Subject: Lift-and-turn module for our pick-and-place heads

We run assembly lines at several plants, and build and repair the pick-and-place heads ourselves. We need an electric linear actuator module that lifts, turns and holds small parts by vacuum on one shaft. We would take about 800 a year.

Each module hangs nozzle down and works two shifts a day, indoors, at 0 to 40 °C. It carries up to 1.5 kg over a 100 mm stroke at up to 500 mm/s, and turns up to 360° either way at up to 3,000 rpm. We need 15 N of thrust continuously and 50 N for short pushes, with 0.026 N m of turning torque continuously and 0.09 N m at peak. It should come back to a position within ±0.01 mm and ±0.02°.

The modules sit side by side on a flat head plate at 70 mm pitch, and may stand out 50 mm from it. Along the shaft, everything but the hose, the cable and the nozzle must stay within 440 mm through the whole stroke. The mass limit is 1.8 kg. The plate has holes for four M3 screws, 20.5 mm apart along the shaft and 28.5 mm across. On the same centre it has two 3 mm pins set diagonally, 20.5 mm apart along and 10 mm across.

Our nozzles have an M5 male thread, and the vacuum hose is 6 mm tube. A shield ring fits over the nose: 25 mm bore, four M2 screws on a 36 mm circle. The servo drives are in the cabinet. They give 12 V and up to 3 A per motor and 5 V for sensors, and read BiSS encoders. We want one cable, unplugged at the hose end.

If the stop circuit cuts the power under full load, the module must survive whatever movement follows. Our fitters repair modules at a bench with hand tools, so worn parts must be replaceable there.

---

## What hangs on the shaft

The payload is 1.5 kg, and a hollow 8 mm shaft with its end fittings adds about 0.1 kg. Together they weigh 1.6 × 9.81 = 15.7 N, slightly more than the continuous thrust asked for. Any further moving mass therefore comes straight out of the lift.

## One shaft, two turning nuts

A turning motor carried on a lifting slide is the obvious layout. Its stator, windings and magnets alone would add 0.17 kg to the lift, and its wires would flex on every cycle for two shifts a day. Fixed motors beside the shaft, driving by belt, avoid that. But a 38 mm stator beside a 37 mm bearing is already 75 mm wide, against a 70 mm pitch.

So both motors are hollow and stand in line on the shaft. The rear one turns a ball screw nut and the front one a ball spline nut. The screw nut alone gives stroke, and both together give rotation. Nothing electrical moves, and there is no belt or gear to add play.

## Fitting 100 mm of stroke into 440 mm

The nuts sit inside the rotors. The nozzle holder and the air fitting run into the caps at the ends of the stroke. If they stopped outside, the shaft would need about 19 + 35 = 54 mm more, and the swept length would grow from 392 to about 446 mm. The caps are therefore bored 14.4 mm, for a 14 mm holder head and a 12 mm fitting.

## A 10 mm lead and two motors of equal speed

At 10 mm lead, 500 mm/s is 3,000 rpm, the same speed that rotation needs, so for speed one motor type serves both axes. A 5 mm lead would need 6,000 rpm from a 12 V supply.

With 90 % efficiency, 15 N takes 15 × 0.010 / (2π × 0.9) = 0.0265 N m, and 50 N takes 0.088 N m. The frameless motor, 38 mm in diameter with a 28 mm stack, is rated 0.026 N m and used to 0.09 N m at peak. At 0.1 N m for 3 A, its back-EMF at 314 rad/s is about 0.033 × 314 = 10.4 V. That leaves little of the 12 V: at 2.7 A the winding may have only 0.6 Ω, and its resistance isn't given.

The rotor matters more than the payload. About 0.2 kg at 10.5 mm radius is 2.2 × 10⁻⁵ kg m², which the lead turns into roughly 9 kg at the shaft. Peak thrust then accelerates the full load upwards at (50 − 15.7) / 10.3 = 3.3 m/s². If 12 V sustains that thrust, it reaches 500 mm/s in about 40 mm, and the stroke is long enough.

The spline motor must hold the screw's reaction. With full payload that is 15.7 × 0.010 / 2π = 0.025 N m, nearly all its continuous rating.

## Keeping play out of the lift

Each rotor runs in a 6805 bearing at its outer end and a 6801 at its inner end. The 6805 takes thrust both ways: a lock ring holds its inner ring, and the housing shoulder and cap spigot hold its outer ring. The 6801 slides on its journal. A wave washer behind it pushes the rotor outwards with 85 N, more than the 50 N peak pull, so in normal work the thrust bearing does not cross its clearance.

The rotors are 42CrMo4, with journals and nut seat ground in one holding. Shaft and nuts are bought as one ground, preloaded set.

## When the power goes

The screw runs back without power, and there is no brake. The loaded shaft can fall the whole stroke: 15.7 N × 0.1 m = 1.6 J. An overrun at full speed brings ½ × 10.3 × 0.5² = 1.3 J. At each end a steel washer on a TPU buffer, 14 mm outside, 9 mm inside and 8 mm long as fitted, takes the blow. For either, the estimate is 3 mm of squeeze and 1.2 kN, against the set's 1.6 kN static rating. A cut at full speed on the way down can bring both, about 2.5 J, and so a harder blow: 1.2 × √(2.5 / 1.6) = 1.5 kN even if TPU did not stiffen. The buffers must be lengthened unless braking is shown to prevent it.

The rear washer spins with the screw nut and can drag the air fitting loose, so that thread needs primer and thread locker.

## Position, wires and air

The shaft fills the axis, so each encoder reads a 30 mm magnetic ring around it, at 17 bits. The ring is 1.3 mm from its board. An inductive switch in the front cap sees the 12 mm holder at 1.6 mm but not the 8 mm shaft at 3.6 mm, and gives the home position.

Motor and encoder leads rise through the housing tops to a junction board under one cover. Its socket faces the hose. Vacuum enters by a swivelling fitting, so the hose does not wind up. The narrowest passage is 2.5 mm.

## Making 800 a year

The 1,600 housings need only 90 m of profile. Extruding 6063 still earns its place, because it gives four tie-screw holes and a 3 mm lead channel through 56 mm without deep drilling. The bores are then cut from both ends.

Centre block, bearing plates, caps and cover are milled from 6061. On all but the cover, accurate bores or spigots would need machining in any case. Lock rings, clamps, stop washers and nozzle holder are turned from free-cutting steel. Buffers are cut from tube, the sill is die-cut and the lead grommets are moulded.

## Building it and taking it apart

The bearing plates are screwed to the centre block first, then take washers, small bearings and encoder boards. Each motor is built aside. Its encoder ring is wider than the stator bore, so it is bonded on after the rotor is in. The motors slide onto the plates, the shaft enters from the rear with its screw nut, and four M3 × 70 screws draw down each cap. Holder, fitting, board and cover follow.

For service, with the rear cap, air fitting, holder and clamp sleeve off, the shaft and screw nut come out at the rear. Once the cover and junction board are off too, a motor draws off its small bearing whole when its cap's four screws are out.

## Check against the brief

- **Stroke and rotation:** rotation met, at 360° either way. The stroke is 100 mm from stop to stop, with nothing to spare for tolerances, so the shaft must grow by their sum. Each 1 mm takes 2 mm of swept length.
- **Speeds:** lifting to be worked out from the winding's resistance and tested at 12 V, turning missed. From rest the rotor alone needs 2.2 × 10⁻⁵ × 314² / (2 × 0.09) = 12 rad, nearly two turns, to reach 3,000 rpm. We ask the buyer: what time may a 360° turn take? Both full speeds together would ask 6,000 rpm of the screw motor in one sense of rotation, which it does not have. Are both ever needed at once?
- **Thrust:** peak to be tested, continuous missed. The peak works out at 50.9 N and the continuous rating at 14.7 N, just short of 15 N; both hang on the assumed efficiency. The rear motor must be rated 0.028 N m plus bearing friction, which also covers steady raising, and more if the measured efficiency is below 90 %.
- **Payload:** held without margin, at 0.025 N m, but steady raising is missed: it takes 0.028 N m, above the continuous rating, and needs the stronger rear motor. Heating over a real cycle is to be tested.
- **Turning torque:** not shown in one direction, where the hanging weight adds at least 0.0016 N m but bearing friction is still to be measured. Missed in the other: the shaft's own weight leaves 0.024 N m continuous and 0.088 N m peak, and full payload leaves 0.001 and 0.065 N m. The front motor must give 0.026 + 0.028 = 0.054 N m continuously and 0.09 + 0.028 = 0.118 N m at peak, plus friction, at a cost in length and mass. That peak takes 3.5 A, and the buyer's drives give only 3 A: can stronger ones be fitted?
- **Repeatability:** to be tested. The encoders resolve 0.003°, but 10 K of warming lengthens 237 mm of steel by 0.027 mm, so the module must be warm before it is referenced.
- **Space:** met as drawn, at 60.5 mm in the 70 mm pitch, 42 mm from the plate and 392 mm swept length. Longer stacks for the stronger motors would add about 32 mm before friction, which makes 424 mm. Each 0.001 N m of friction adds another 28 / 26 = 1.1 mm of stack, so whether the last 16 mm is enough must be checked once friction is measured and the stroke's allowance is known.
- **Mass:** met as drawn, at under 1.6 kg, but open with the stronger motors. The front one adds about 0.18 kg of stator, windings and magnets, before its longer housing and rotor, and the limit is 1.8 kg.
- **Plate, nozzle, hose, shield ring and cable:** met for the plate (M3 at 20.5 × 28.5 mm, 3 mm pins at 20.5 × 10 mm), M5 nozzle, 6 mm tube and single rear socket. The ring's M2 holes match, but the nose is drawn at the ring's own 25 mm and needs a clearance tolerance. The rotary fitting must be rated for 3,000 rpm, which its listing doesn't show. The drives suit the motors as drawn, but not the peak of the stronger front one.
- **0 to 40 °C and two-shift life:** to be tested. The shaft has no bellows, so the air must be clean.
- **Power cut:** to be tested. The shaft sinks to its stop, and the machine must leave room for that or counterbalance it. It could crush a hand, so each module needs a relay for the cabinet, not yet in the parts list, whose four contacts close without power, short both motors' phases and slow the fall. The stop circuit must switch the drives' outputs off before it drops the relay. The sinking speed, and the current in the contacts after a cut at full speed, are to be tested. With the cable unplugged nothing slows the shaft, so it must be let down first.
- **Bench repair:** partly met. Buffers, seals, boards and small bearings come out with hand tools, and so do the shaft and screw nut. But stators are bonded in, and the thrust bearings and the spline nut's set screw, which lies inside the housing, can be reached only by breaking the encoder ring's bond. For those the spare is a complete motor, and a worn shaft set is changed together with the front motor that holds its matched spline nut. Will such spares suit the buyer's fitters?

A side force is the shaft's weak direction. At full reach the nozzle is 128.5 mm beyond the spline nut, and 10 N there bends even a plain 8 mm tube with a 3 mm bore by 10 × 128.5³ / (3 × 206,000 × 197) = 0.17 mm. The grooves make it more. The head should move sideways with the shaft drawn in. With 1.5 kg at full reach, the shaft whirls at about √(10 / 0.00017 / 1.5) = 198 rad/s, or 1,900 rpm, so 3,000 rpm there is not shown: must it turn that fast when extended?

The stronger motors are not yet in the model that follows, and I will not release it without them and the buyer's answers on turning, combined speeds, spares and drives.

design.py (build123d, millimetres) builds the pieces and their assembly, and ends with product, the parts list, where each made piece names the folder of its shop programs. Its other words: bodies: what moves as one, the first standing still; joins: how the copies of a body hold; joints: a tree, each at 0 in the pose drawn; flexible: thin and springy; stops: copies that meet at the end of a range; couples: gears, screws, belts and cables; cables: drawn only; order: each copy with the way it comes from, and how far; show: about six seconds of the product at work; stands: false if it is held, hung or bolted down; mounted: what a wall, door or bench holds; part_of: the larger machine; yearly: how many are made in a year; spec: the ratings, loads, sizes and flows of such a product; drives: what moves each axis; tools: tool points with their payload; unit: two parts of one bought reducer or screw; tolerances: datums, sizes and fits that matter, by piece. Part 1 of 2:

FILE: design.py
"""Z-theta pick-and-place actuator, 42 mm servo version.

Two hollow servo motors stand in line. The rear one turns a ball screw nut, the front one a ball spline nut.
Both nuts run on one hollow shaft, which strokes 100 mm, turns, and carries vacuum to the nozzle holder.
Pieces on the axis are built with z along it, pointing away from the centre block, and y up.
"""
import math

from build123d import *


# Body. A name that ends in _AT or _END, except HOLDER_THREAD_END, is a distance along the axis from the middle of the centre block.
BODY, CORNER_D, CORNER_R = 42, 54, 1  # square section, its corners turned off
EDGE, LEAD_IN = 0.3, 0.4  # chamfers on outer edges, and on spigots and seats
FIT, PRESS, SLIP = 0.02, 0.012, 0.01  # on their diameters: a spigot's clearance, the thrust journal's interference, the small journal's clearance
BLOCK_END, PLATE_END, HOUSING_END, FRONT_END, REAR_END = 13, 19, 75, 99, 90
PITCHES = {1.6: 0.35, 2: 0.4, 2.5: 0.45, 3: 0.5, 5: 0.8}  # ISO coarse threads
DRILL_POINT = 0.3  # height of a 118 degree point over its diameter

# Centre block
POCKET_W, WAIST, BRIDGE, POCKET_R, POCKET_FILLET = 14.5, 22, 6, 2, 1.5
KEEL, KEEL_ANGLE = 15, 30  # the waist's underside from the axis; the bevels that lead down to it
MOUNT_SINK = 3.4  # countersink of the holes in each side
MOUNT_X, MOUNT_Y, MOUNT_DEPTH = 20.5, 28.5, 6  # four M3 on each side
MOUNT_PIN_D, MOUNT_PIN_Y, MOUNT_PIN_DEPTH = 3, 5, 4  # two H7 dowel holes on each side
FLANGE_PCD, FLANGE_ANGLES = 40, (30, 150, 210, 240, 300, 330)  # M3, for the bearing plates
PLATE_PILOT_D, PLATE_PILOT_H, BLOCK_BORE = 24, 3, 10
DOWEL_D, DOWEL_L, DOWEL_HOLE = 2, 6, 3.6  # ISO 2338 pins, shut in blind H7 holes, clock each piece to the next
BLOCK_DOWEL, HOUSING_DOWEL = (0, -18), (11, 18)
COVER_SCREW_Y, COVER_THREAD = 11, 4.7
JUNCTION_SCREW_X, JUNCTION_THREAD = 3.5, 7

# Bearings: 6801 floats at the inner end of each rotor, 6805 takes the thrust at the outer end
SMALL_D, SMALL_OD, SMALL_W, SMALL_AT = 12, 21, 5, 13.8
LARGE_D, LARGE_OD, LARGE_W, LARGE_AT = 25, 37, 7, 66
WAVE_OD, WAVE_ID, WAVE_T, WAVE_H = 20.6, 17, 0.4, 2.4  # as fitted; it holds the rotor against the cap, also when the shaft pulls with the peak thrust
WAVE_TURNS, WAVES, WAVE_GAP = 4, 3.5, 0.02  # its turns, the waves in each, and a gap drawn between the crests that touch
WAVE_PRESS = 0.3  # drawn this far into its seat, of the 2 mm that it is pressed

# Bearing plate
PLATE_T, PLATE_SPIGOT_H, PLATE_BORE = PLATE_END - BLOCK_END, 1.5, 16
PLATE_CBORE_D, PLATE_CBORE = 5.8, 3.2
BOSS_D, BOSS_H, BOSS_PCD, BOSS_ANGLES, BOSS_THREAD = 4.4, 0.5, 30.6, (40, 140, 270), 5  # three bosses carry the encoder board
TIE_SQUARE, TIE_HOLE, TIE_CBORE_D, TIE_L, TIE_SEAT_AT = 31, 3.4, 6, 70, 83.5  # M3 tie screws on the NEMA 17 square

# Frameless motor
STATOR_OD, STATOR_ID, STACK, STACK_AT, SLOTS = 38, 27, 28, 32, 12
WINDING_OD, WINDING_ID, WINDING_H = 34, 29, 3.5
MAGNET_OD, MAGNET_ID, MAGNET_L, MAGNET_AT, POLES = 26.2, 22, 32, 30, 14
BOND = 0.04  # glue gap on a diameter

# Motor housing
HOUSING_L, HOUSING_LAND, HOUSING_VOID = HOUSING_END - PLATE_END, 35, 34
CHANNEL_D, CHANNEL = 3, (-11, 18)  # way of the limit switch's lead
WINDOW_W, WINDOW_L, WINDOW_R = 14, 10, 2.2  # open to the inner end, so that it passes over the encoder's socket and the motor's leads lie in it
WINDOW_AT = PLATE_END + WINDOW_L / 2
EXIT_W, EXIT_L, EXIT_AT = 3, 11, 35  # slot from the channel up under the cover

# Caps
CAP_SPIGOT_H = HOUSING_END - LARGE_AT - LARGE_W
CAP_ROOM_D, CAP_ROOM_AT, CAP_NOSE_D, CAP_NOSE_AT = 33.2, 79.6, 24.5, 87.5  # room for lock ring and rotor nose
CAP_BORE, PILOT_D, PILOT_H = 14.4, 25, 2.5
FACE_PCD, FACE_THREAD, FACE_EXTRA = 36, 4, (-10.4, 10.4)  # five M2 for the user's brackets
SWITCH_SCREW_AT, SWITCH_SLOT_W, SWITCH_SLOT_L, SWITCH_SEAT = 90.5, 3.4, 5.2, 3.8  # slot in the top, over the limit switch's screw
SWITCH_W, SWITCH_H, SWITCH_L, SWITCH_AT, SWITCH_FACE = 10, 8, 8.5, 88, 7.6  # senses the holder at 1.6, and not the shaft at 3.6
SWITCH_SCREW_L, SWITCH_HOLE, SWITCH_THREAD = 5, 1.8, 4.2
SWITCH_ROOM_W, SWITCH_ROOM_R, SWITCH_ROOM_AT = 16, 3.2, 97
LEAD_WAY_D, LEAD_SPOT_D, SWITCH_LEAD = 2.4, 4, (-4, 14.2)  # a slanted bore takes the switch's lead to the channel, walled off from the lock ring
ANCHOR_X, ANCHOR_Y, ANCHOR_THREAD = 7, 16, 6  # two M3 in the rear face, for the clamp of the machine's cable

# Rotors
ROTOR_AT, ROTOR_END, ROTOR_BORE, COLLAR_D, NOSE_D = 12, 86.5, 9, 27.5, 22.6
RING_SEAT_D, RING_OD, RING_W, RING_AT = 14, 30, 1.5, 23.3  # wider than the stator's bore, so it goes on once the rotor is in
LOCK_THREAD, CLAMP_THREAD, FINE_PITCH, RELIEF_W = 24, 20, 1, 2
LOCK_OD, LOCK_W, LOCK_FACE_D, LOCK_SLOT_W, LOCK_SLOT, LOCK_NOTCH_L = 31, 6, 28.6, 4, 1.5, 2.8
LOCK_END = LARGE_AT + LARGE_W + LOCK_W + FINE_PITCH
CLAMP_BORE, CLAMP_THREAD_L, CLAMP_SLOT_W, CLAMP_SLOT = 13.2, 4.6, 3, 1.2
KEY_W, KEY_L, KEYWAY = 3, 10, 1.2
SET_SCREW_L, SET_SCREW_AT, SPOT_D, SPOT_DEPTH = 5, 64, 3.2, 0.6

# End stops: a steel washer on a polyurethane buffer of 95 Shore A, which stands on its nut's steel end face
BUFFER_OD, BUFFER_ID, BUFFER_L, BUFFER_SQUEEZE = 14, 9, 8, 0.4  # as fitted, and how much longer it is when free
WASHER_OD, WASHER_ID, WASHER_T, WASHER_LIP, WASHER_PLAY = 16.1, 8.5, 1.5, 0.8, 0.1  # its lip centres the buffer, and its bore runs clear of the shaft
STOP_L = BUFFER_L + WASHER_T

# Ball screw and spline set: hollow shaft, screw nut and spline nut, ground and preloaded together, the shaft's ends machined to order.
# Its maker has thread and spline grinders. This shop has neither, and buys the set
SHAFT_D, SHAFT_BORE, LEAD, STARTS, SPLINES = 8, 3, 10, 2, 4
SHAFT_REAR, HOLDER_AT = -114, 124
STROKE, RETRACT = 100, 41.5  # at the ends of the stroke the holder, or the air fitting, has run into its cap
SHAFT_L = HOLDER_AT - SHAFT_REAR
SCREW_R, SCREW_GROOVE, SPLINE_R, SPLINE_GROOVE, SPLINE_START = 4.23, 0.83, 4.6, 1.03, 45  # each track's centre and radius, for balls of 1/16 inch and 2 mm
SHAFT_PILOT, SPIGOT_THREAD, SPIGOT_PITCH, SPIGOT_L, SPIGOT_NECK = 2.5, 6, 0.75, 7.5, 5
GROOVE_RUNOUT, PORT_THREAD, PORT_DEPTH = 1, 5, 5.5
SHAFT_KEY, FITTING_KEY, KEY_PLAY, KEY_DEPTH = 3, 2.5, 0.05, 4  # hexagon sockets in the air way, to hold the shaft and to drive the fitting
HOLDER_SEAL, FITTING_SEAL, SEAL_CORD, GLAND_D, GLAND = 5.5, 5, 0.8, 7.1, 0.62  # face seals, each lying outside its thread
NUT_D, NUT_BORE, SCREW_NUT_L, SPLINE_NUT_L = 18, 8.4, 20, 25  # steel sleeves with their ball returns inside
SPLINE_NUT_END, SCREW_NUT_END = HOLDER_AT - RETRACT - STOP_L, -SHAFT_REAR - (STROKE - RETRACT) - STOP_L  # the nuts' outer faces
SPLINE_NUT_AT, SCREW_NUT_AT = SPLINE_NUT_END - SPLINE_NUT_L, SCREW_NUT_END - SCREW_NUT_L  # their inner faces
KEY_AT = SCREW_NUT_AT + SCREW_NUT_L / 2

# Nozzle holder and air fitting
HOLDER_D, HOLDER_L, HEAD_D, HEAD_L, FLATS, FLATS_L, FLATS_LEAN = 12, 19, 14, 6.5, 12, 4.5, -25
HOLDER_THREAD_END = 11
FITTING_NECK, FITTING_D, FITTING_TAIL, FITTING_L, FITTING_THREAD_L, TUBE_D = 9.4, 12, 10.2, 35, 4, 6

# Cable cover
COVER_L, COVER_W, COVER_END_H, COVER_H, COVER_R = 86, 32, 16, 18.5, 1.2
COVER_WALL, COVER_ROOM, COVER_ROOM_R, POST_D, POST_R = 2.5, 13.6, 3.2, 7.4, 2.2
COVER_HOLE, COVER_CBORE_D, COVER_SEAT, COVER_SCREW_L = 2.9, 5.2, 12, 16
PORT_W, PORT_R = 25, 1.1  # opening for the machine's plug, down to the rim so that the cover lifts straight off
SILL_W, SILL_L, SILL_R, SILL_HOLE = 24.8, 6, 0.5, 2  # rubber sill that shuts the opening under the board, and props the socket

# Boards and grommets
ENCODER_OD, ENCODER_ID, ENCODER_T, ENCODER_HOLE = 37, 15, 1, 2.2
ENCODER_AT = PLATE_END + PLATE_SPIGOT_H + BOSS_H
TAB_W, TAB_TOP, TAB_R, TAB_SOCKET = 10.4, 20.8, 1, 20  # the socket stands on a tab in the housing's window, outside the ring
POLE_PAIRS, POLE_W, TRACK_GAP = 32, 1.28, 3.6  # iC-MU: its master track, and the distance in to its nonius track
SENSOR_R = POLE_PAIRS * POLE_W / math.pi - TRACK_GAP / 2
LOW_HEAD_D, LOW_HEAD_H, ENCODER_SCREW_L = 4, 0.5, 5  # the board's screws lie under the ring
JUNCTION_REAR, JUNCTION_FRONT, JUNCTION_W, JUNCTION_T, JUNCTION_R, JUNCTION_HOLE = -42.5, 30, 25, 1.6, 1, 3.2
WAY_AT, WAY_L, WAY_W = 25, 7.4, 11  # openings for the leads
TONGUE_W, TONGUE_L, NECK_W, NECK_FROM, NECK_TO = 23.4, 6, 13.6, -7.2, 4.6
PLUG_PEG_D, PLUG_PEG_X, PLUG_PEG_Y = 1.65, -40.4, 9.9  # locating pegs of the JST PUD header
SPACER_D, SPACER_H = 6, 3
GROMMET_WALL, GROMMET_EARS, GROMMET_COLLAR, GROMMET_SQUEEZE = 1, 18, 1.6, 0.3
MOTOR_SOCKET, ENCODER_SOCKET, SWITCH_SOCKET = (19, 6), (15.5, -5.6), (29, -9)  # mouths; the Z motor's are turned half round

DOWN = (Align.CENTER, Align.CENTER, Align.MAX)
UP = (Align.CENTER, Align.CENTER, Align.MIN)


def polar(r, angle, z=0):
    return Vector(r * math.cos(math.radians(angle)), r * math.sin(math.radians(angle)), z)


def outline():
    """The body's section."""
    with BuildSketch() as face:
        Rectangle(BODY, BODY)
        Circle(CORNER_D / 2, mode=Mode.INTERSECT)
        fillet(face.vertices(), CORNER_R)
    return face.sketch


def chamfered(corners):
    """Points (diameter, z) of a profile whose corners are (diameter, z) or (diameter, z, chamfer)."""
    points = []
    for k, (d, z, *size) in enumerate(corners):
        for other in (corners[k - 1], corners[(k + 1) % len(corners)]) if size else ():
            way = Vector((other[0] - d) / 2, other[1] - z).normalized() * size[0]
            points.append((d + 2 * way.X, z + way.Y))
        if not size:
            points.append((d, z))
    return points


def section(*corners):
    """Half section of a round feature, to be revolved about z."""
    with BuildSketch(Plane.XZ) as face:
        with BuildLine():
            Polyline([(d / 2, z) for d, z in chamfered(corners)], close=True)
        make_face()
    return face.sketch


def spigot(d, z0, z1):
    """Half section of a spigot from z0 to its chamfered end at z1."""
    return section((0, z0), (d, z0), (d, z1, LEAD_IN), (0, z1))


def seat(d, z0, z1, lead=LEAD_IN):
    """Half section of a bore from its chamfered mouth at z0 to z1."""
    return section((0, z0), (d + 2 * lead, z0), (d, z0 + math.copysign(lead, z1 - z0)), (d, z1), (0, z1))


def drilled(d, depth):
    """A blind hole down from z = 0, with the drill's point."""
    with BuildPart() as hole:
        revolve(section((0, 0), (d, 0), (d, -depth), (0, -depth - DRILL_POINT * d)), Axis.Z)
    return hole.part


def core_depth(size, depth):
    """How deep a tapped hole is drilled."""
    return depth + 1.5 * PITCHES[size] + 0.05


def tapped(size, depth, flat=False):
    """A blind tapped hole down from z = 0."""
    core, floor = size - PITCHES[size], core_depth(size, depth)
    with BuildPart() as hole:
        revolve(section((0, 0), (size, 0), (size, -depth), (core, -depth), (core, -floor), (0, -floor - (0 if flat else DRILL_POINT * core))), Axis.Z)
    return hole.part


def facing(origin, normal):
    return Location(Plane(origin, z_dir=normal))


TIES = [(x * TIE_SQUARE / 2, y * TIE_SQUARE / 2) for x, y in ((1, 1), (-1, 1), (-1, -1), (1, -1))]
FLANGE_SCREWS = [tuple(polar(FLANGE_PCD / 2, a))[:2] for a in FLANGE_ANGLES]
BOSSES = [tuple(polar(BOSS_PCD / 2, a))[:2] for a in BOSS_ANGLES]
FACE_HOLES = [tuple(polar(FACE_PCD / 2, 90 * k))[:2] for k in range(4)] + [FACE_EXTRA]
MOUNT_HOLES = [(y * MOUNT_Y / 2, z * MOUNT_X / 2) for y in (1, -1) for z in (1, -1)]
MOUNT_PINS = [(-z * MOUNT_PIN_Y, z * MOUNT_X / 2) for z in (1, -1)]
SILL_HOLES = [(PLUG_PEG_X + COVER_L / 2, s * PLUG_PEG_Y) for s in (1, -1)]
ANCHORS = [(s * ANCHOR_X, ANCHOR_Y) for s in (1, -1)]
LEAD_WAY_MOUTH = Vector(*CHANNEL, 0)  # on the front cap
LEAD_WAY = Vector(*SWITCH_LEAD, SWITCH_AT - HOUSING_END) - LEAD_WAY_MOUTH
LEAD_SPOT = LEAD_WAY_MOUTH - LEAD_WAY.normalized()  # centre of the dimple in which the slanted drill starts square


def pocket_outline(x, grow=0):
    """One side's pocket, open below."""
    with BuildSketch(Plane.YZ.offset(x)) as side:
        with Locations((BODY / 2 - BRIDGE - BODY, 0)):
            Rectangle(2 * (BODY + grow), POCKET_W + 2 * grow)
        fillet(side.vertices().group_by(Axis.X)[-1], POCKET_R + grow)
    return side.sketch


def make_centre_block():
    half = BODY / 2
    with BuildPart() as pocket:
        extrude(pocket_outline(WAIST / 2), half)
        fillet(pocket.faces().sort_by(Axis.X)[0].edges() - pocket.edges().group_by(Axis.Y)[0], POCKET_FILLET)
    with BuildPart() as rim:  # its chamfer
        loft([pocket_outline(half - EDGE), pocket_outline(half + EDGE, 2 * EDGE)], ruled=True)
    with BuildPart() as bevel:
        with BuildSketch(Plane((WAIST / 2, -WAIST / 2, 0), x_dir=polar(1, -KEEL_ANGLE), z_dir=polar(1, 90 - KEEL_ANGLE))):
            RectangleRounded(half, POCKET_W, POCKET_FILLET, align=(Align.MIN, Align.CENTER))
        extrude(amount=BRIDGE, both=True)
    with BuildPart() as block:
        extrude(outline(), BLOCK_END, both=True)
        chamfer(block.edges().group_by(Axis.Z)[0] + block.edges().group_by(Axis.Z)[-1], EDGE)
        for cut in (pocket, rim, bevel):
            add([cut.part, cut.part.mirror(Plane.YZ)], mode=Mode.SUBTRACT)
        with Locations((0, -KEEL - half / 2, 0)):
            Box(BODY, half, POCKET_W, mode=Mode.SUBTRACT)  # under the waist
        Hole(BLOCK_BORE / 2)
        for way in (1, -1):
            revolve(seat(PLATE_PILOT_D, way * BLOCK_END, way * (BLOCK_END - PLATE_PILOT_H - EDGE)), Axis.Z, mode=Mode.SUBTRACT)
        with Locations(*FLANGE_SCREWS):
            Hole(3 / 2)
        with Locations(*[facing((*BLOCK_DOWEL, s * BLOCK_END), (0, 0, s)) for s in (1, -1)]):
            add(drilled(DOWEL_D, DOWEL_HOLE), mode=Mode.SUBTRACT)
        with Locations(*[facing((s * half, y, z), (s, 0, 0)) for s in (1, -1) for y, z in MOUNT_HOLES]):
            add(tapped(3, MOUNT_DEPTH), mode=Mode.SUBTRACT)
        with Locations(*[facing((s * half, y, z), (s, 0, 0)) for s in (1, -1) for y, z in MOUNT_PINS]):
            add(drilled(MOUNT_PIN_D, MOUNT_PIN_DEPTH), mode=Mode.SUBTRACT)
        with Locations(*[facing((s * half, y, z), (s, 0, 0)) for s in (1, -1) for y, z in MOUNT_HOLES + MOUNT_PINS]):
            Cone(0, MOUNT_SINK / 2, MOUNT_SINK / 2, align=DOWN, mode=Mode.SUBTRACT)
        with Locations(*[facing((s * COVER_SCREW_Y, half, 0), (0, 1, 0)) for s in (1, -1)]):
            add(tapped(2.5, COVER_THREAD, flat=True), mode=Mode.SUBTRACT)
        with Locations(*[facing((0, half, s * JUNCTION_SCREW_X), (0, 1, 0)) for s in (1, -1)]):
            add(tapped(3, JUNCTION_THREAD), mode=Mode.SUBTRACT)
    return block.part


def make_bearing_plate():
    top = PLATE_T + PLATE_SPIGOT_H
    with BuildPart() as plate:
        extrude(outline(), PLATE_T)
        revolve(spigot(PLATE_PILOT_D - FIT, 0, -PLATE_PILOT_H), Axis.Z)
        revolve(spigot(STATOR_OD - FIT, PLATE_T, top), Axis.Z)
        with BuildSketch(Plane.XY.offset(top)):
            with Locations(*BOSSES):
                Circle(BOSS_D / 2)
        extrude(amount=BOSS_H)
        Hole(PLATE_BORE / 2)
        revolve(seat(SMALL_OD, top, SMALL_AT - WAVE_H - BLOCK_END), Axis.Z, mode=Mode.SUBTRACT)
        with Locations(*[(x, y, PLATE_T - PLATE_CBORE) for x, y in FLANGE_SCREWS]):
            Hole(TIE_HOLE / 2)
            Cylinder(PLATE_CBORE_D / 2, PLATE_T, align=UP, mode=Mode.SUBTRACT)
        with Locations(*TIES):
            Hole(3 / 2)
        with Locations(*[(x, y, top + BOSS_H) for x, y in BOSSES]):
            add(tapped(2, BOSS_THREAD), mode=Mode.SUBTRACT)
        with Locations((*HOUSING_DOWEL, PLATE_T), facing((*BLOCK_DOWEL, 0), (0, 0, -1))):
            add(drilled(DOWEL_D, DOWEL_HOLE), mode=Mode.SUBTRACT)
    return plate.part


def housing_section():
    """The extruded profile."""
    with BuildSketch() as face:
        add(outline())
        Circle(HOUSING_VOID / 2, mode=Mode.SUBTRACT)
        with Locations(*TIES):
            Circle(TIE_HOLE / 2, mode=Mode.SUBTRACT)
        with Locations(CHANNEL):
            Circle(CHANNEL_D / 2, mode=Mode.SUBTRACT)
    return face.sketch


def window():
    """In the housing's top. It runs out past the inner end."""
    with BuildSketch(Plane.XZ.offset(-BODY / 2)) as face:
        RectangleRounded(WINDOW_W, 2 * WINDOW_L, WINDOW_R)
    return face.sketch


def make_motor_housing():
    with BuildPart() as housing:
        extrude(housing_section(), HOUSING_L)
        Hole(HOUSING_LAND / 2)
        revolve(seat(STATOR_OD, 0, STACK_AT + STACK - PLATE_END, EDGE), Axis.Z, mode=Mode.SUBTRACT)
        revolve(seat(LARGE_OD, HOUSING_L, LARGE_AT - PLATE_END), Axis.Z, mode=Mode.SUBTRACT)
        extrude(window(), BRIDGE, mode=Mode.SUBTRACT)
        with BuildSketch(Plane.XZ.offset(-BODY / 2)):
            with Locations((CHANNEL[0], EXIT_AT - PLATE_END)):
                SlotOverall(EXIT_L, EXIT_W, rotation=90)
        extrude(amount=BODY / 2 - CHANNEL[1] - EDGE, mode=Mode.SUBTRACT)
        with Locations((*HOUSING_DOWEL, HOUSING_L), facing((*HOUSING_DOWEL, 0), (0, 0, -1))):
            add(drilled(DOWEL_D, DOWEL_HOLE), mode=Mode.SUBTRACT)
    return housing.part


def cap(length):
    """What both caps share. The spigot holds the thrust bearing's outer ring."""
    with BuildPart() as body:
        extrude(outline(), length)
        chamfer(body.edges().group_by(Axis.Z)[0] + body.edges().group_by(Axis.Z)[-1], EDGE)
        revolve(spigot(LARGE_OD - FIT, 0, -CAP_SPIGOT_H), Axis.Z)
        revolve(seat(CAP_ROOM_D, -CAP_SPIGOT_H, CAP_ROOM_AT - HOUSING_END, EDGE), Axis.Z, mode=Mode.SUBTRACT)
        Cylinder(CAP_NOSE_D / 2, CAP_NOSE_AT - HOUSING_END, align=UP, mode=Mode.SUBTRACT)
        with Locations(*[(x, y, length) for x, y in TIES]):
            CounterBoreHole(TIE_HOLE / 2, TIE_CBORE_D / 2, HOUSING_END + length - TIE_SEAT_AT)
        with Locations(facing((*HOUSING_DOWEL, 0), (0, 0, -1))):
            add(drilled(DOWEL_D, DOWEL_HOLE), mode=Mode.SUBTRACT)
    return body.part


def make_rear_cap():
    length = REAR_END - HOUSING_END
    with BuildPart() as rear:
        add(cap(length))
        revolve(seat(CAP_BORE, length, 0), Axis.Z, mode=Mode.SUBTRACT)
        with Locations(*[(x, y, length) for x, y in ANCHORS]):
            add(tapped(3, ANCHOR_THREAD), mode=Mode.SUBTRACT)
    return rear.part


def switch_room():
    with BuildSketch() as face:
        with Locations((0, SWITCH_FACE + SWITCH_H)):
            RectangleRounded(SWITCH_ROOM_W, SWITCH_FACE + SWITCH_H, SWITCH_ROOM_R, align=(Align.CENTER, Align.MAX))
    return face.sketch


def make_front_cap():
    length = FRONT_END - HOUSING_END
    with BuildPart() as front:
        add(cap(length))
        revolve(section((0, length), (PILOT_D, length), (PILOT_D, length + PILOT_H, EDGE), (0, length + PILOT_H)), Axis.Z)
        revolve(seat(CAP_BORE, length + PILOT_H, 0, EDGE), Axis.Z, mode=Mode.SUBTRACT)
        extrude(Pos(Z=CAP_ROOM_AT - HOUSING_END) * switch_room(), SWITCH_ROOM_AT - CAP_ROOM_AT, dir=(0, 0, 1), mode=Mode.SUBTRACT)
        with Locations(facing(LEAD_SPOT, -LEAD_WAY)):
            Sphere(LEAD_SPOT_D / 2, rotation=(90, 0, 0), mode=Mode.SUBTRACT)
            add(drilled(LEAD_WAY_D, LEAD_WAY.length + 1), mode=Mode.SUBTRACT)
        with Locations(*[(x, y, length) for x, y in FACE_HOLES]):
            add(tapped(2, FACE_THREAD), mode=Mode.SUBTRACT)
        with BuildSketch(Plane.XZ.offset(-BODY / 2)):
            with Locations((0, SWITCH_SCREW_AT - HOUSING_END)):
                SlotOverall(SWITCH_SLOT_L, SWITCH_SLOT_W)
        extrude(amount=SWITCH_SEAT, mode=Mode.SUBTRACT)
        with Locations(facing((0, BODY / 2, SWITCH_SCREW_AT - HOUSING_END), (0, 1, 0))):
            Hole(SWITCH_HOLE / 2, BRIDGE)
    return front.part


def cover_room():
    """The cover's hollow in plan, with a post for each screw."""
    with BuildSketch() as face:
        Rectangle(COVER_L - 2 * COVER_WALL, COVER_W - 2 * COVER_WALL)
        with Locations(*[(0, s * (COVER_SCREW_Y + POST_D / 2)) for s in (1, -1)]):
            SlotCenterToCenter(POST_D, POST_D, rotation=90, mode=Mode.SUBTRACT)
        fillet(face.vertices().filter_by(lambda v: abs(v.X) > POST_D), COVER_ROOM_R)
        fillet(face.vertices().filter_by(lambda v: abs(v.X) < POST_D and abs(v.Y) > COVER_SCREW_Y + 1), POST_R)
    return face.sketch


def port():
    """In the cover's rear end. It runs out past the rim."""
    with BuildSketch(Plane.YZ.offset(-COVER_L / 2)) as face:
        with Locations((0, COVER_ROOM)):
            RectangleRounded(PORT_W, COVER_ROOM + COVER_WALL, PORT_R, align=(Align.CENTER, Align.MAX))
    return face.sketch


def make_cable_cover():
    with BuildPart() as cover:
        with BuildSketch(Plane.XZ):
            with BuildLine():
                Polyline((-COVER_L / 2, COVER_END_H), (-COVER_L / 2, 0), (COVER_L / 2, 0), (COVER_L / 2, COVER_END_H))
                ThreePointArc((COVER_L / 2, COVER_END_H), (0, COVER_H), (-COVER_L / 2, COVER_END_H))
            make_face()
        extrude(amount=COVER_W / 2, both=True)
        fillet(cover.edges() - cover.edges().group_by(Axis.Z)[0], COVER_R)
        extrude(cover_room(), COVER_ROOM, mode=Mode.SUBTRACT)
        with Locations(*[(0, s * COVER_SCREW_Y, COVER_H) for s in (1, -1)]):
            CounterBoreHole(COVER_HOLE / 2, COVER_CBORE_D / 2, COVER_H - COVER_SEAT)
        extrude(port(), COVER_WALL + COVER_ROOM_R, mode=Mode.SUBTRACT)
    return cover.part


def make_port_sill():
    with BuildPart() as sill:  # its outer edge lies at x = 0
        Box(SILL_L, SILL_W, SPACER_H, align=(Align.MIN, Align.CENTER, Align.MIN))
        fillet(sill.edges().filter_by(Axis.Z), SILL_R)
        with Locations(*SILL_HOLES):
            Hole(SILL_HOLE / 2)  # for the socket's pegs
    return sill.part


def rotor_outside():
    """A rotor's outer profile from its inner end. Its z is the distance from the middle of the centre block."""
    small, ring, magnet, large, thread = SMALL_D - SLIP, RING_SEAT_D - BOND, MAGNET_ID - BOND, LARGE_D + PRESS, LARGE_AT + LARGE_W - LEAD_IN
    return [(small, ROTOR_AT, LEAD_IN), (small, SMALL_AT + SMALL_W), (ring, SMALL_AT + SMALL_W, 0.2), (ring, RING_AT + RING_W),
            (magnet, RING_AT + RING_W, LEAD_IN), (magnet, MAGNET_AT + MAGNET_L), (COLLAR_D, MAGNET_AT + MAGNET_L, EDGE), (COLLAR_D, LARGE_AT, EDGE),
            (large, LARGE_AT), (large, thread, LEAD_IN), (NOSE_D, thread), (NOSE_D, thread + RELIEF_W), (LOCK_THREAD, thread + RELIEF_W),
            (LOCK_THREAD, LOCK_END - (LOCK_THREAD - NOSE_D) / 2), (NOSE_D, LOCK_END), (NOSE_D, ROTOR_END, 0.2)]


def rotor_inside(nut_at):
    """A rotor's bore from its outer end: clamp thread, relief, nut seat, shaft way."""
    relief = ROTOR_END - CLAMP_THREAD_L
    return [(CLAMP_THREAD, ROTOR_END), (CLAMP_THREAD, relief), (CLAMP_THREAD + 0.2, relief), (CLAMP_THREAD + 0.2, relief - RELIEF_W), (NUT_D, relief - RELIEF_W, EDGE),
            (NUT_D, nut_at), (ROTOR_BORE, nut_at), (ROTOR_BORE, ROTOR_AT)]


def rotor_tube(nut_at):
    """What both rotors share. A tube wrench holds the slot while the lock ring or the clamp is tightened."""
    with BuildPart() as tube:
        revolve(section(*rotor_outside(), *rotor_inside(nut_at)), Axis.Z)
        with Locations((0, 0, ROTOR_END)):
            Box(2 * NOSE_D, CLAMP_SLOT_W, CLAMP_SLOT, align=DOWN, mode=Mode.SUBTRACT)
    return tube.part


def make_screw_rotor():
    with BuildPart() as rotor:
        add(rotor_tube(SCREW_NUT_AT))
        with BuildSketch(Plane.XZ):  # the key is bonded in the wall, under the magnet ring; the nut slides on and off it
            with Locations((0, KEY_AT)):
                SlotOverall(KEY_L, KEY_W, rotation=90)
        extrude(amount=-MAGNET_ID, mode=Mode.SUBTRACT)
    return rotor.part


def make_spline_rotor():
    with BuildPart() as rotor:
        add(rotor_tube(SPLINE_NUT_AT))
        with Locations(facing((0, NUT_D / 2, SET_SCREW_AT), (0, 1, 0))):
            Hole(3 / 2, COLLAR_D / 4)
    return rotor.part


def lock_profile():
    return [(LOCK_THREAD, 0), (LOCK_FACE_D, 0), (LOCK_OD, (LOCK_OD - LOCK_FACE_D) / 2), (LOCK_OD, LOCK_W, EDGE), (LOCK_THREAD, LOCK_W)]


def make_lock_ring():
    with BuildPart() as ring:
        revolve(section(*lock_profile()), Axis.Z)
        with Locations((0, 0, LOCK_W)):
            with PolarLocations(LOCK_OD / 2 - LOCK_SLOT + LOCK_SLOT_W / 2, 4):
                Hole(LOCK_SLOT_W / 2, LOCK_NOTCH_L)  # notches for a pin socket
    return ring.part


def clamp_profile(length):
    """The rim bears on the nut. The recess guides the stop washer, and gives the buffer room to bulge."""
    nose, thread, recess = NUT_D - 0.1, length - CLAMP_THREAD_L + 0.3, WASHER_OD + WASHER_PLAY
    return [(recess, 0), (nose, 0, 0.2), (nose, thread), (CLAMP_THREAD, thread, 0.6), (CLAMP_THREAD, length, 0.6),
            (CLAMP_BORE, length, EDGE), (CLAMP_BORE, STOP_L), (recess, STOP_L)]


def clamp(length):
    with BuildPart() as ring:
        revolve(section(*clamp_profile(length)), Axis.Z)
        with Locations((0, 0, length)):
            Box(2 * CLAMP_THREAD, CLAMP_SLOT_W, CLAMP_SLOT, align=DOWN, mode=Mode.SUBTRACT)
    return ring.part


def make_clamp_sleeve():
    return clamp(ROTOR_END - SCREW_NUT_END)


def make_clamp_ring():
    return clamp(ROTOR_END - SPLINE_NUT_END)


def make_buffer():
    with BuildPart() as buffer:
        Cylinder(BUFFER_OD / 2, BUFFER_L + BUFFER_SQUEEZE, align=UP)
        Hole(BUFFER_ID / 2)
    return buffer.part


def washer_profile():
    """The buffer bears on z = 0, and the holder or the air fitting strikes the other face."""
    return [(WASHER_ID, 0), (BUFFER_OD + WASHER_PLAY, 0), (BUFFER_OD + WASHER_PLAY, -WASHER_LIP, 0.2), (WASHER_OD, -WASHER_LIP, 0.2), (WASHER_OD, WASHER_T, EDGE), (WASHER_ID, WASHER_T)]


def make_stop_washer():
    with BuildPart() as washer:
        revolve(section(*washer_profile()), Axis.Z)
    return washer.part


def holder_profile():
    head, core = HOLDER_L - HEAD_L, SPIGOT_THREAD - SPIGOT_PITCH
    floor = HOLDER_THREAD_END + 1.6 * SPIGOT_PITCH
    return [(SHAFT_D + FIT, 0, EDGE), (HOLDER_D, 0, EDGE), (HOLDER_D, head), (HEAD_D, head, EDGE), (HEAD_D, HOLDER_L, EDGE), (PORT_THREAD, HOLDER_L),
            (PORT_THREAD, floor + DRILL_POINT * (core - PORT_THREAD)), (core, floor), (core, HOLDER_THREAD_END), (SPIGOT_THREAD, HOLDER_THREAD_END),
            (SPIGOT_THREAD, SHAFT_PILOT + GLAND), (GLAND_D, SHAFT_PILOT + GLAND), (GLAND_D, SHAFT_PILOT), (SHAFT_D + FIT, SHAFT_PILOT)]


def make_nozzle_holder():
    with BuildPart() as holder:  # the M5 port takes a standard suction cup or nozzle
        revolve(section(*holder_profile()), Axis.Z)
        with Locations(*[(0, s * (FLATS + HEAD_D) / 2, HOLDER_L) for s in (1, -1)]):
            Box(HEAD_D, HEAD_D, FLATS_L, align=DOWN, mode=Mode.SUBTRACT)
    return holder.part


def make_lead_grommet():
    with BuildPart() as grommet:
        with BuildSketch():
            RectangleRounded(WINDOW_L, WINDOW_W, WINDOW_R)
        extrude(amount=-GROMMET_COLLAR)
        with BuildSketch():
            RectangleRounded(WINDOW_L, GROMMET_EARS, WINDOW_R)
        extrude(amount=SPACER_H + GROMMET_SQUEEZE)
        with BuildSketch():
            RectangleRounded(WINDOW_L - 2 * GROMMET_WALL, WINDOW_W - 2 * GROMMET_WALL, WINDOW_R - GROMMET_WALL)
        extrude(amount=BRIDGE, both=True, mode=Mode.SUBTRACT)
    return grommet.part


def encoder_outline():
    with BuildSketch() as face:
        Circle(ENCODER_OD / 2)
        Rectangle(TAB_W, TAB_TOP, align=(Align.CENTER, Align.MIN))
        fillet(face.vertices().filter_by(lambda v: v.Y > TAB_W), TAB_R)
        Circle(ENCODER_ID / 2, mode=Mode.SUBTRACT)
    return face.sketch


def make_encoder_board():
    with BuildPart() as board:
        extrude(encoder_outline(), ENCODER_T)
        with Locations(*BOSSES):
            Hole(ENCODER_HOLE / 2)
    return board.part


def junction_outline():
    with BuildSketch() as face:
        with Locations((JUNCTION_FRONT, 0)):
            Rectangle(JUNCTION_FRONT - JUNCTION_REAR, TONGUE_W, align=(Align.MAX, Align.CENTER))
            Rectangle(JUNCTION_FRONT - JUNCTION_REAR - TONGUE_L, JUNCTION_W, align=(Align.MAX, Align.CENTER))
        with Locations(*[((NECK_FROM + NECK_TO) / 2, s * (NECK_W + JUNCTION_W) / 2) for s in (1, -1)]):
            Rectangle(NECK_TO - NECK_FROM, JUNCTION_W, mode=Mode.SUBTRACT)  # round the cover's posts
        with Locations((-WAY_AT, 0)):
            Rectangle(WAY_L, WAY_W, mode=Mode.SUBTRACT)
        with Locations((WAY_AT + WAY_L / 2, 0)):
            Rectangle(2 * WAY_L, WAY_W, mode=Mode.SUBTRACT)
        fillet(face.vertices().filter_by(lambda v: abs(v.X - JUNCTION_REAR - TONGUE_L) > JUNCTION_R), JUNCTION_R)
    return face.sketch


def make_junction_board():
    with BuildPart() as board:
        extrude(junction_outline(), JUNCTION_T)
        with Locations((JUNCTION_SCREW_X, 0), (-JUNCTION_SCREW_X, 0)):
            Hole(JUNCTION_HOLE / 2)
        with Locations((PLUG_PEG_X, PLUG_PEG_Y), (PLUG_PEG_X, -PLUG_PEG_Y)):
            Hole(PLUG_PEG_D / 2)
    return board.part


# Bought parts. Bearings and screws have their standards' sizes; ball screw, motor, limit switch and air fitting are of their kind, not of one catalogue


def hex_socket(key, depth):
    with BuildPart() as socket:
        with BuildSketch():
            RegularPolygon(key / 2, 6, major_radius=False)
        extrude(amount=-depth)
    return socket.part


def groove_turn():
    """One turn of the screw's track, from +x at z = 0."""
    with BuildPart() as track:
        with BuildLine():
            path = Helix(LEAD, LEAD, SCREW_R)
        with BuildSketch(Plane(path @ 0, x_dir=(1, 0, 0), z_dir=path % 0)):
            Circle(SCREW_GROOVE)
        sweep(is_frenet=True)
    return track.part


def on_helix(z, start):
    """The place of a start's track at z."""
    return Pos(Z=z) * Rot(Z=360 * (z / LEAD + start / STARTS))


def make_shaft():
    shoulder, core, floor = SHAFT_L + SHAFT_PILOT, PORT_THREAD - PITCHES[PORT_THREAD], core_depth(PORT_THREAD, PORT_DEPTH)
    tip, turn, first = shoulder + SPIGOT_L, groove_turn(), -LEAD / 4
    turns = round((SHAFT_L - GROOVE_RUNOUT - first) / LEAD - 0.25)
    with BuildPart() as shaft:
        revolve(section((PORT_THREAD, 0), (SHAFT_D, 0, 0.2), (SHAFT_D, shoulder, 0.2), (SPIGOT_NECK, shoulder), (SPIGOT_NECK, shoulder + 1.5), (SPIGOT_THREAD, shoulder + 1.5), (SPIGOT_THREAD, tip, 0.5),
                        (SHAFT_BORE, tip), (SHAFT_BORE, floor + DRILL_POINT * (core - SHAFT_BORE)), (core, floor), (core, PORT_DEPTH), (PORT_THREAD, PORT_DEPTH)), Axis.Z)
        with Locations((0, 0, floor + KEY_DEPTH)):
            add(hex_socket(SHAFT_KEY + KEY_PLAY, KEY_DEPTH), mode=Mode.SUBTRACT)
        with PolarLocations(SPLINE_R, SPLINES, start_angle=SPLINE_START):  # these run out at the tool end, which enters the spline nut
            Hole(SPLINE_GROOVE)
        add([on_helix(first + k * LEAD, s) * turn for k in range(turns) for s in range(STARTS)], mode=Mode.SUBTRACT)
        with Locations(*[on_helix(first + turns * LEAD, s) * Pos(X=SCREW_R) for s in range(STARTS)]):
            Sphere(SCREW_GROOVE - 0.04, mode=Mode.SUBTRACT)
    return shaft.part


def make_screw_nut():
    with BuildPart() as nut:
        add(ring(NUT_BORE, NUT_D - FIT / 2, SCREW_NUT_L))
        with BuildSketch(Plane.XZ.offset(KEYWAY - NUT_D / 2)):  # the keyway is open to the inner end
            SlotOverall(2 * (KEY_AT - SCREW_NUT_AT + EDGE) + KEY_L, KEY_W + FIT, rotation=90)
        extrude(amount=-KEY_W, mode=Mode.SUBTRACT)
    return nut.part


def make_spline_nut():
    with BuildPart() as nut:
        add(ring(NUT_BORE, NUT_D - FIT / 2, SPLINE_NUT_L))
        with Locations(facing((NUT_D / 2 - SPOT_DEPTH, 0, SET_SCREW_AT - SPLINE_NUT_AT), (1, 0, 0))):
            Cylinder(SPOT_D / 2, KEY_W, align=UP, mode=Mode.SUBTRACT)  # seat of the set screw
    return nut.part


def ring(bore, outside, width, edge=0.3):
    with BuildPart() as part:
        revolve(section((bore, 0, edge), (outside, 0, edge), (outside, width, edge), (bore, width, edge)), Axis.Z)
    return part.part


def ball_track(bore, outside):
    """A bearing's ball circle and ball diameter."""
    return (bore + outside) / 2, 0.27 * (outside - bore)


def make_inner_ring(bore, outside, width, balls):
    pitch, ball = ball_track(bore, outside)
    with BuildPart() as inner:  # with its balls
        add(ring(bore, pitch - 0.68 * ball, width))
        with Locations((0, 0, width / 2)):
            with PolarLocations(pitch / 2, balls, start_angle=180 / balls):
                Sphere(ball / 2)
    return inner.part


def make_outer_ring(bore, outside, width):
    pitch, ball = ball_track(bore, outside)
    race, lip = pitch + 0.68 * ball, pitch - 0.68 * ball + 0.2
    half = [(outside, 0, EDGE), (race, 0), (race, 0.3), (lip, 0.3), (lip, 0.6), (race, 0.6)]
    with BuildPart() as outer:  # with both shields
        revolve(section(*half, *[(d, width - z, *rest) for d, z, *rest in reversed(half)]), Axis.Z)
        with Locations((0, 0, width / 2)):
            Torus(pitch / 2, ball / 2 + 0.02, mode=Mode.SUBTRACT)
    return outer.part


def make_stator():
    with BuildPart() as stator:
        add(ring(STATOR_ID, STATOR_OD - BOND, STACK))
        with PolarLocations(STATOR_ID / 2, SLOTS):
            Box(2, 1.2, STACK, align=UP, mode=Mode.SUBTRACT)  # slot mouths
    return stator.part


def make_windings():
    with BuildPart() as windings:
        for face, way in ((0, -1), (STACK, 1)):
            end = face + way * WINDING_H
            revolve(section((WINDING_ID, face), (WINDING_OD, face), (WINDING_OD, end, 0.7), (WINDING_ID, end, 0.7)), Axis.Z)
        with Locations((0, 0, -WINDING_H), (0, 0, STACK + WINDING_H)):
            with PolarLocations((WINDING_OD + WINDING_ID) / 4, SLOTS):
                Box(WINDING_H, 0.8, 1.5 * WINDING_H, mode=Mode.SUBTRACT)  # between the coils
    return windings.part


def make_magnet_ring():
    with BuildPart() as magnets:
        add(ring(MAGNET_ID, MAGNET_OD, MAGNET_L))
        with PolarLocations(MAGNET_OD / 2, POLES):
            Box(2.2, 0.5, MAGNET_L, align=UP, mode=Mode.SUBTRACT)  # between the magnets
    return magnets.part


def make_wave_washer():
    """Coiled from flat wire, crest on crest. Each turn climbs to the next in its last half wave."""
    pitch, half = (WAVE_H + WAVE_PRESS + WAVE_GAP) / WAVE_TURNS, 180 / WAVES
    angles = [k * half / 6 for k in range(round(6 * (2 * WAVES * WAVE_TURNS - 1)) + 1)]

    def height(a):
        climb = max(a % 360 + half - 360, 0) / half
        return pitch * (a // 360 + math.sin(math.pi * climb / 2) ** 2) + (pitch - WAVE_T - WAVE_GAP) * math.sin(math.radians(WAVES * a / 2)) ** 2
    edges = [Edge.make_spline([polar(d / 2, a, height(a)) for a in angles], parameters=angles) for d in (WAVE_ID, WAVE_OD)]
    with BuildPart() as washer:
        extrude(Face.make_surface_from_curves(*edges), amount=WAVE_T, dir=(0, 0, 1))
    return washer.part


def make_limit_switch():
    with BuildPart() as switch:  # senses downward
        Box(SWITCH_W, SWITCH_H, SWITCH_L, align=(Align.CENTER, Align.MIN, Align.MIN))
        chamfer(switch.edges().filter_by(Axis.Z), 0.5)
        with Locations(facing((0, SWITCH_H, SWITCH_SCREW_AT - SWITCH_AT), (0, 1, 0))):
            add(tapped(1.6, SWITCH_THREAD), mode=Mode.SUBTRACT)
    return switch.part


def make_fitting_spindle():
    with BuildPart() as spindle:
        revolve(section((FITTING_KEY, -FITTING_THREAD_L), (PORT_THREAD, -FITTING_THREAD_L, 0.5), (PORT_THREAD, GLAND), (GLAND_D, GLAND), (GLAND_D, 0), (FITTING_NECK, 0, 0.1),
                        (FITTING_NECK, 5), (11, 7), (11, 7.6), (FITTING_D, 7.6, EDGE), (FITTING_D, 9.8, EDGE), (7, 9.8), (7, 16), (FITTING_KEY, 16)), Axis.Z)
        with Locations((0, 0, 16)):
            add(hex_socket(FITTING_KEY + KEY_PLAY, KEY_DEPTH), mode=Mode.SUBTRACT)
    return spindle.part


def make_fitting_body():
    with BuildPart() as body:
        revolve(section((7.04, 9.85), (11.2, 9.85), (11.2, 10.4), (FITTING_D, 10.4, EDGE), (FITTING_D, 18), (FITTING_TAIL, 20), (9.2, 20), (9.2, 21), (FITTING_TAIL, 21, EDGE),
                        (FITTING_TAIL, 32.5, EDGE), (8, 32.5), (8, 33.5), (9.8, 33.5, EDGE), (9.8, FITTING_L, 0.5), (TUBE_D, FITTING_L, EDGE), (TUBE_D, 19), (4, 19), (4, 16.05), (7.04, 16.05)), Axis.Z)
    return body.part


CAP_SCREWS = {1.6: (3, 1.5), 2: (3.8, 1.5), 2.5: (4.5, 2), 3: (5.5, 2.5)}  # ISO 4762: head and key


def make_cap_screw(size, length):
    head, key = CAP_SCREWS[size]
    with BuildPart() as screw:
        revolve(section((0, -length), (size, -length, 0.12 * size), (size, 0), (head, 0), (head, size, 0.08 * size), (0, size)), Axis.Z)
        with Locations((0, 0, size)):
            add(hex_socket(key, 0.55 * size), mode=Mode.SUBTRACT)
    return screw.part


def make_low_head_screw():
    with BuildPart() as screw:  # its hexalobular socket is drawn as a hexagon
        revolve(section((0, -ENCODER_SCREW_L), (2, -ENCODER_SCREW_L, 0.24), (2, 0), (LOW_HEAD_D, 0), (LOW_HEAD_D, LOW_HEAD_H, 0.1), (0, LOW_HEAD_H)), Axis.Z)
        with Locations((0, 0, LOW_HEAD_H)):
            add(hex_socket(1.3, 0.8), mode=Mode.SUBTRACT)
    return screw.part


def make_set_screw():
    with BuildPart() as screw:
        revolve(section((0, -SET_SCREW_L), (3, -SET_SCREW_L, 0.36), (3, 0), (0, 0)), Axis.Z)
        add(hex_socket(1.5, 2), mode=Mode.SUBTRACT)
    return screw.part


def make_dowel():
    with BuildPart() as dowel:
        revolve(section((0, 0), (DOWEL_D, 0, 0.2), (DOWEL_D, DOWEL_L, 0.2), (0, DOWEL_L)), Axis.Z)
    return dowel.part


def make_key():
    with BuildPart() as key:
        with BuildSketch():
            SlotOverall(KEY_L, KEY_W)
        extrude(amount=KEY_W)
        chamfer(key.faces().sort_by(Axis.Z)[0].edges() + key.faces().sort_by(Axis.Z)[-1].edges(), 0.2)
    return key.part


def make_o_ring(bore):
    with BuildPart() as seal:
        Torus((bore + SEAL_CORD) / 2, SEAL_CORD / 2)
    return seal.part

AXIS_Z = BODY / 2
FRONT = Location(Plane((0, 0, AXIS_Z), x_dir=(0, 1, 0), z_dir=(1, 0, 0)))  # the theta motor's half; z runs to the tool
REAR = FRONT * Rot(Y=180)  # the Z motor's half; z runs to the hose
HALVES = (FRONT, REAR)
SHAFT = FRONT * Pos(Z=SHAFT_REAR)
SPLINE_ROTOR, SCREW_ROTOR = FRONT * Rot(Z=-90), REAR
ROTORS = (SPLINE_ROTOR, SCREW_ROTOR)
NUT_FACES = (SPLINE_ROTOR * Pos(Z=SPLINE_NUT_END), SCREW_ROTOR * Pos(Z=SCREW_NUT_END))
FITTING = SHAFT * Rot(Y=180)
TOP = Pos(Z=BODY)

if __name__ == "__main__":
    plate, housing, stator, windings, magnets = make_bearing_plate(), make_motor_housing(), make_stator(), make_windings(), make_magnet_ring()
    small_inner, small_outer = make_inner_ring(SMALL_D, SMALL_OD, SMALL_W, 12), make_outer_ring(SMALL_D, SMALL_OD, SMALL_W)
    large_inner, large_outer = make_inner_ring(LARGE_D, LARGE_OD, LARGE_W, 16), make_outer_ring(LARGE_D, LARGE_OD, LARGE_W)
    wave_washer, lock_ring, buffer, stop_washer, grommet = make_wave_washer(), make_lock_ring(), make_buffer(), make_stop_washer(), make_lead_grommet()
    encoder_board, encoder_ring, spacer = make_encoder_board(), ring(RING_SEAT_D, RING_OD, RING_W, 0.1), ring(JUNCTION_HOLE, SPACER_D, SPACER_H, 0.1)
    tie_screw, plate_screw, junction_screw = make_cap_screw(3, TIE_L), make_cap_screw(3, 8), make_cap_screw(3, 10)
    cover_screw, encoder_screw, dowel = make_cap_screw(2.5, COVER_SCREW_L), make_low_head_screw(), make_dowel()
    dowels = ((BLOCK_DOWEL, BLOCK_END), (HOUSING_DOWEL, PLATE_END), (HOUSING_DOWEL, HOUSING_END))
    assembly = Compound(children=[
        FRONT * make_centre_block(),  # Centre block-1
        *[half * Pos(Z=BLOCK_END) * plate for half in HALVES],  # Bearing plate
        *[half * Pos(Z=PLATE_END) * housing for half in HALVES],  # Motor housing
        FRONT * Pos(Z=HOUSING_END) * make_front_cap(),  # Front cap-1
        REAR * Pos(Z=HOUSING_END) * make_rear_cap(),  # Rear cap-1
        TOP * make_cable_cover(),  # Cable cover-1
        *[half * Pos(Z=STACK_AT) * stator for half in HALVES],  # Stator
        *[half * Pos(Z=STACK_AT) * windings for half in HALVES],  # Windings
        *[half * Pos(Z=SMALL_AT - WAVE_H - WAVE_PRESS) * wave_washer for half in HALVES],  # Wave washer
        *[half * Pos(Z=SMALL_AT) * small_outer for half in HALVES],  # Floating bearing outer ring
        *[half * Pos(Z=SMALL_AT) * small_inner for half in HALVES],  # Floating bearing inner ring
        *[half * Pos(Z=LARGE_AT) * large_outer for half in HALVES],  # Thrust bearing outer ring
        *[half * Pos(Z=LARGE_AT) * large_inner for half in HALVES],  # Thrust bearing inner ring
        SPLINE_ROTOR * make_spline_rotor(),  # Spline rotor-1
        SCREW_ROTOR * make_screw_rotor(),  # Screw rotor-1
        *[rotor * Pos(Z=MAGNET_AT) * magnets for rotor in ROTORS],  # Magnet ring
        *[rotor * Pos(Z=RING_AT) * encoder_ring for rotor in ROTORS],  # Encoder ring
        *[rotor * Pos(Z=LARGE_AT + LARGE_W) * lock_ring for rotor in ROTORS],  # Lock ring
        FRONT * Pos(Z=SPLINE_NUT_AT) * make_spline_nut(),  # Spline nut-1
        SCREW_ROTOR * Pos(Z=SCREW_NUT_AT) * make_screw_nut(),  # Screw nut-1
        *[face * Pos(Z=-BUFFER_SQUEEZE / 2) * buffer for face in NUT_FACES],  # Buffer
        *[face * Pos(Z=BUFFER_L) * stop_washer for face in NUT_FACES],  # Stop washer
        NUT_FACES[0] * make_clamp_ring(),  # Clamp ring-1
        NUT_FACES[1] * make_clamp_sleeve(),  # Clamp sleeve-1
        SPLINE_ROTOR * facing((0, NUT_D / 2 - SPOT_DEPTH + SET_SCREW_L, SET_SCREW_AT), (0, 1, 0)) * make_set_screw(),  # Set screw-1
        SCREW_ROTOR * Pos(0, NUT_D / 2 - KEYWAY, KEY_AT) * Rot(-90, 0, 90) * make_key(),  # Key-1
        SHAFT * make_shaft(),  # Screw-spline shaft-1
        FRONT * Pos(Z=HOLDER_AT) * Rot(Z=FLATS_LEAN) * make_nozzle_holder(),  # Nozzle holder-1
        FRONT * Pos(Z=HOLDER_AT + SHAFT_PILOT + GLAND / 2) * make_o_ring(HOLDER_SEAL),  # Holder O-ring-1
        FITTING * Pos(Z=GLAND / 2) * make_o_ring(FITTING_SEAL),  # Fitting O-ring-1
        FITTING * make_fitting_spindle(),  # Air fitting spindle-1
        FITTING * make_fitting_body(),  # Air fitting body-1
        *[half * Pos(Z=ENCODER_AT) * encoder_board for half in HALVES],  # Encoder board
        *[half * Pos(x, y, ENCODER_AT + ENCODER_T) * encoder_screw for half in HALVES for x, y in BOSSES],  # Encoder screw
        FRONT * Pos(0, SWITCH_FACE, SWITCH_AT) * make_limit_switch(),  # Limit switch-1
        FRONT * facing((0, BODY / 2 - SWITCH_SEAT, SWITCH_SCREW_AT), (0, 1, 0)) * make_cap_screw(1.6, SWITCH_SCREW_L),  # Switch screw-1
        *[TOP * Pos(X=s * WINDOW_AT) * grommet for s in (1, -1)],  # Lead grommet
        *[TOP * Pos(X=s * JUNCTION_SCREW_X) * spacer for s in (1, -1)],  # Spacer
        TOP * Pos(X=-COVER_L / 2) * make_port_sill(),  # Port sill-1
        TOP * Pos(Z=SPACER_H) * make_junction_board(),  # Junction board-1
        *[TOP * Pos(s * JUNCTION_SCREW_X, 0, SPACER_H + JUNCTION_T) * junction_screw for s in (1, -1)],  # Junction screw
        *[TOP * Pos(0, s * COVER_SCREW_Y, COVER_SEAT) * cover_screw for s in (1, -1)],  # Cover screw
        *[half * Pos(x, y, PLATE_END - PLATE_CBORE) * plate_screw for half in HALVES for x, y in FLANGE_SCREWS],  # Plate screw
        *[half * Pos(x, y, TIE_SEAT_AT) * tie_screw for half in HALVES for x, y in TIES],  # Tie screw
        *[half * Pos(x, y, z - DOWEL_L / 2) * dowel for half in HALVES for (x, y), z in dowels],  # Dowel
    ])


def copies(name, first, last=None):
    return [f"{name}-{k}" for k in range(first, (last or first) + 1)]


def thread(male, d, pitch, start, end):
    return {"male": male, "d": d, "pitch": pitch, "from": [0, 0, start], "to": [0, 0, end]}


def made(folder, material, finish, **more):
    return {"folder": folder, "material": material, "finish": finish, **more}


def put(names, way=None, travel=30, **more):
    return {"put": [names] if isinstance(names, str) else names, **({"from": way, "travel": travel} if way else {}), **more}


def lead(d, finish, way, *points):
    """A cable of the theta motor's half (way 1) or of the Z motor's (way -1), through places and headings."""
    return {"d": d, "finish": finish, "through": [["frame", [way * x, way * y, z], [way * u, way * v, w]] for (x, y, z), (u, v, w) in points]}


def rotor_steps(k, out):
    """What goes on the outside of a rotor. k: 1 for theta, 2 for Z; out: the way to its outer end."""
    return [put(f"Magnet ring-{k}", [-out, 0, 0], 55), put([f"Thrust bearing inner ring-{k}", f"Thrust bearing outer ring-{k}"], [out, 0, 0], 25), put(f"Lock ring-{k}", [out, 0, 0], 20)]


def motor_steps(k, out, rotor):
    """One half, from the centre block outward. The motor is built aside, and takes its encoder ring from the inner end."""
    way = [out, 0, 0]
    return [put(f"Dowel-{3 * k - 2}", way, 10), put(f"Bearing plate-{k}", way, 10), put(copies("Plate screw", 6 * k - 5, 6 * k), way, 15), put(f"Wave washer-{k}", way, 15),
            put([f"Floating bearing inner ring-{k}", f"Floating bearing outer ring-{k}"], way, 15), put(f"Encoder board-{k}", way, 10),
            put(copies("Encoder screw", 3 * k - 2, 3 * k), way, 10), put(f"Dowel-{3 * k - 1}", way, 10),
            {"group": f"rotor {k}", "steps": [*rotor, *rotor_steps(k, out)]},
            {"group": f"motor {k}", "steps": [put(f"Motor housing-{k}"), put([f"Stator-{k}", f"Windings-{k}"], [-out, 0, 0], 50), put(f"@rotor {k}", way, 70), put(f"Encoder ring-{k}", [-out, 0, 0], 20)]},
            put(f"@motor {k}", way, 20), put(f"Dowel-{3 * k}", way, 10)]


ALUMINIUM, ORANGE, BLACK = "aluminium 6061-T6", "#e08a3c anodised aluminium", "#2b2b2d anodised aluminium"
MOTOR = "frameless servo motor 38 x 28, bore 22, 0.1 N m, 12 V 3 A"
SMALL_BEARING, LARGE_BEARING = "ball bearing 6801-ZZ, 12 x 21 x 5, radial, 1 kN", "ball bearing 6805-ZZ, 25 x 37 x 7, radial, 2.9 kN"
SCREW_SET = "ball screw and spline set 8 x 10, hollow, 248 long, ground C5, preloaded nuts, 1.6 kN static"
FITTING_NAME = "rotary push-in pneumatic fitting M5, 6 mm tube, straight, 10 bar and vacuum"
ROTOR_THREADS = [thread(True, LOCK_THREAD, FINE_PITCH, LARGE_AT + LARGE_W - LEAD_IN + RELIEF_W, LOCK_END),
                 thread(False, CLAMP_THREAD, FINE_PITCH, ROTOR_END, ROTOR_END - CLAMP_THREAD_L)]
OUT, IN, UPWARD = [1, 0, 0], [-1, 0, 0], [0, 0, 1]
BOARD_TOP = BODY + SPACER_H + JUNCTION_T
CRIMP_DEPTH = 3  # a phase wire ends this far inside its plug
PHASES = (("red plastic", -1), ("white plastic", 0), ("black plastic", 1))

product = {
    "name": "Z-theta linear-rotary pick-and-place actuator, 42 mm servo",
    "yearly": 800,
    "pieces": {
        "Centre block": made("centre_block", ALUMINIUM, ORANGE),
        "Bearing plate": made("bearing_plate", ALUMINIUM, "#222224 anodised aluminium"),
        "Motor housing": made("motor_housing", "aluminium 6063-T6", BLACK),
        "Front cap": made("front_cap", ALUMINIUM, ORANGE),
        "Rear cap": made("rear_cap", ALUMINIUM, ORANGE),
        "Cable cover": made("cable_cover", ALUMINIUM, BLACK),
        "Spline rotor": made("spline_rotor", "alloy steel 42CrMo4", "ground steel", threads=ROTOR_THREADS),
        "Screw rotor": made("screw_rotor", "alloy steel 42CrMo4", "ground steel", threads=ROTOR_THREADS),
        "Lock ring": made("lock_ring", "free-cutting steel 11SMnPb30", "blackened steel", threads=[thread(False, LOCK_THREAD, FINE_PITCH, 0, LOCK_W)]),
        **{name: made(folder, "free-cutting steel 11SMnPb30", "blackened steel", threads=[thread(True, CLAMP_THREAD, FINE_PITCH, length, length - CLAMP_THREAD_L + 0.3)])
           for name, folder, length in (("Clamp ring", "clamp_ring", ROTOR_END - SPLINE_NUT_END), ("Clamp sleeve", "clamp_sleeve", ROTOR_END - SCREW_NUT_END))},
        "Stop washer": made("stop_washer", "free-cutting steel 11SMnPb30", "blackened steel"),
        "Nozzle holder": made("nozzle_holder", "free-cutting steel 11SMnPb30", "blackened steel", threads=[thread(False, SPIGOT_THREAD, SPIGOT_PITCH, SHAFT_PILOT + GLAND, HOLDER_THREAD_END)]),
        "Buffer": made("buffer", "TPU", "#c8a43c plastic"),
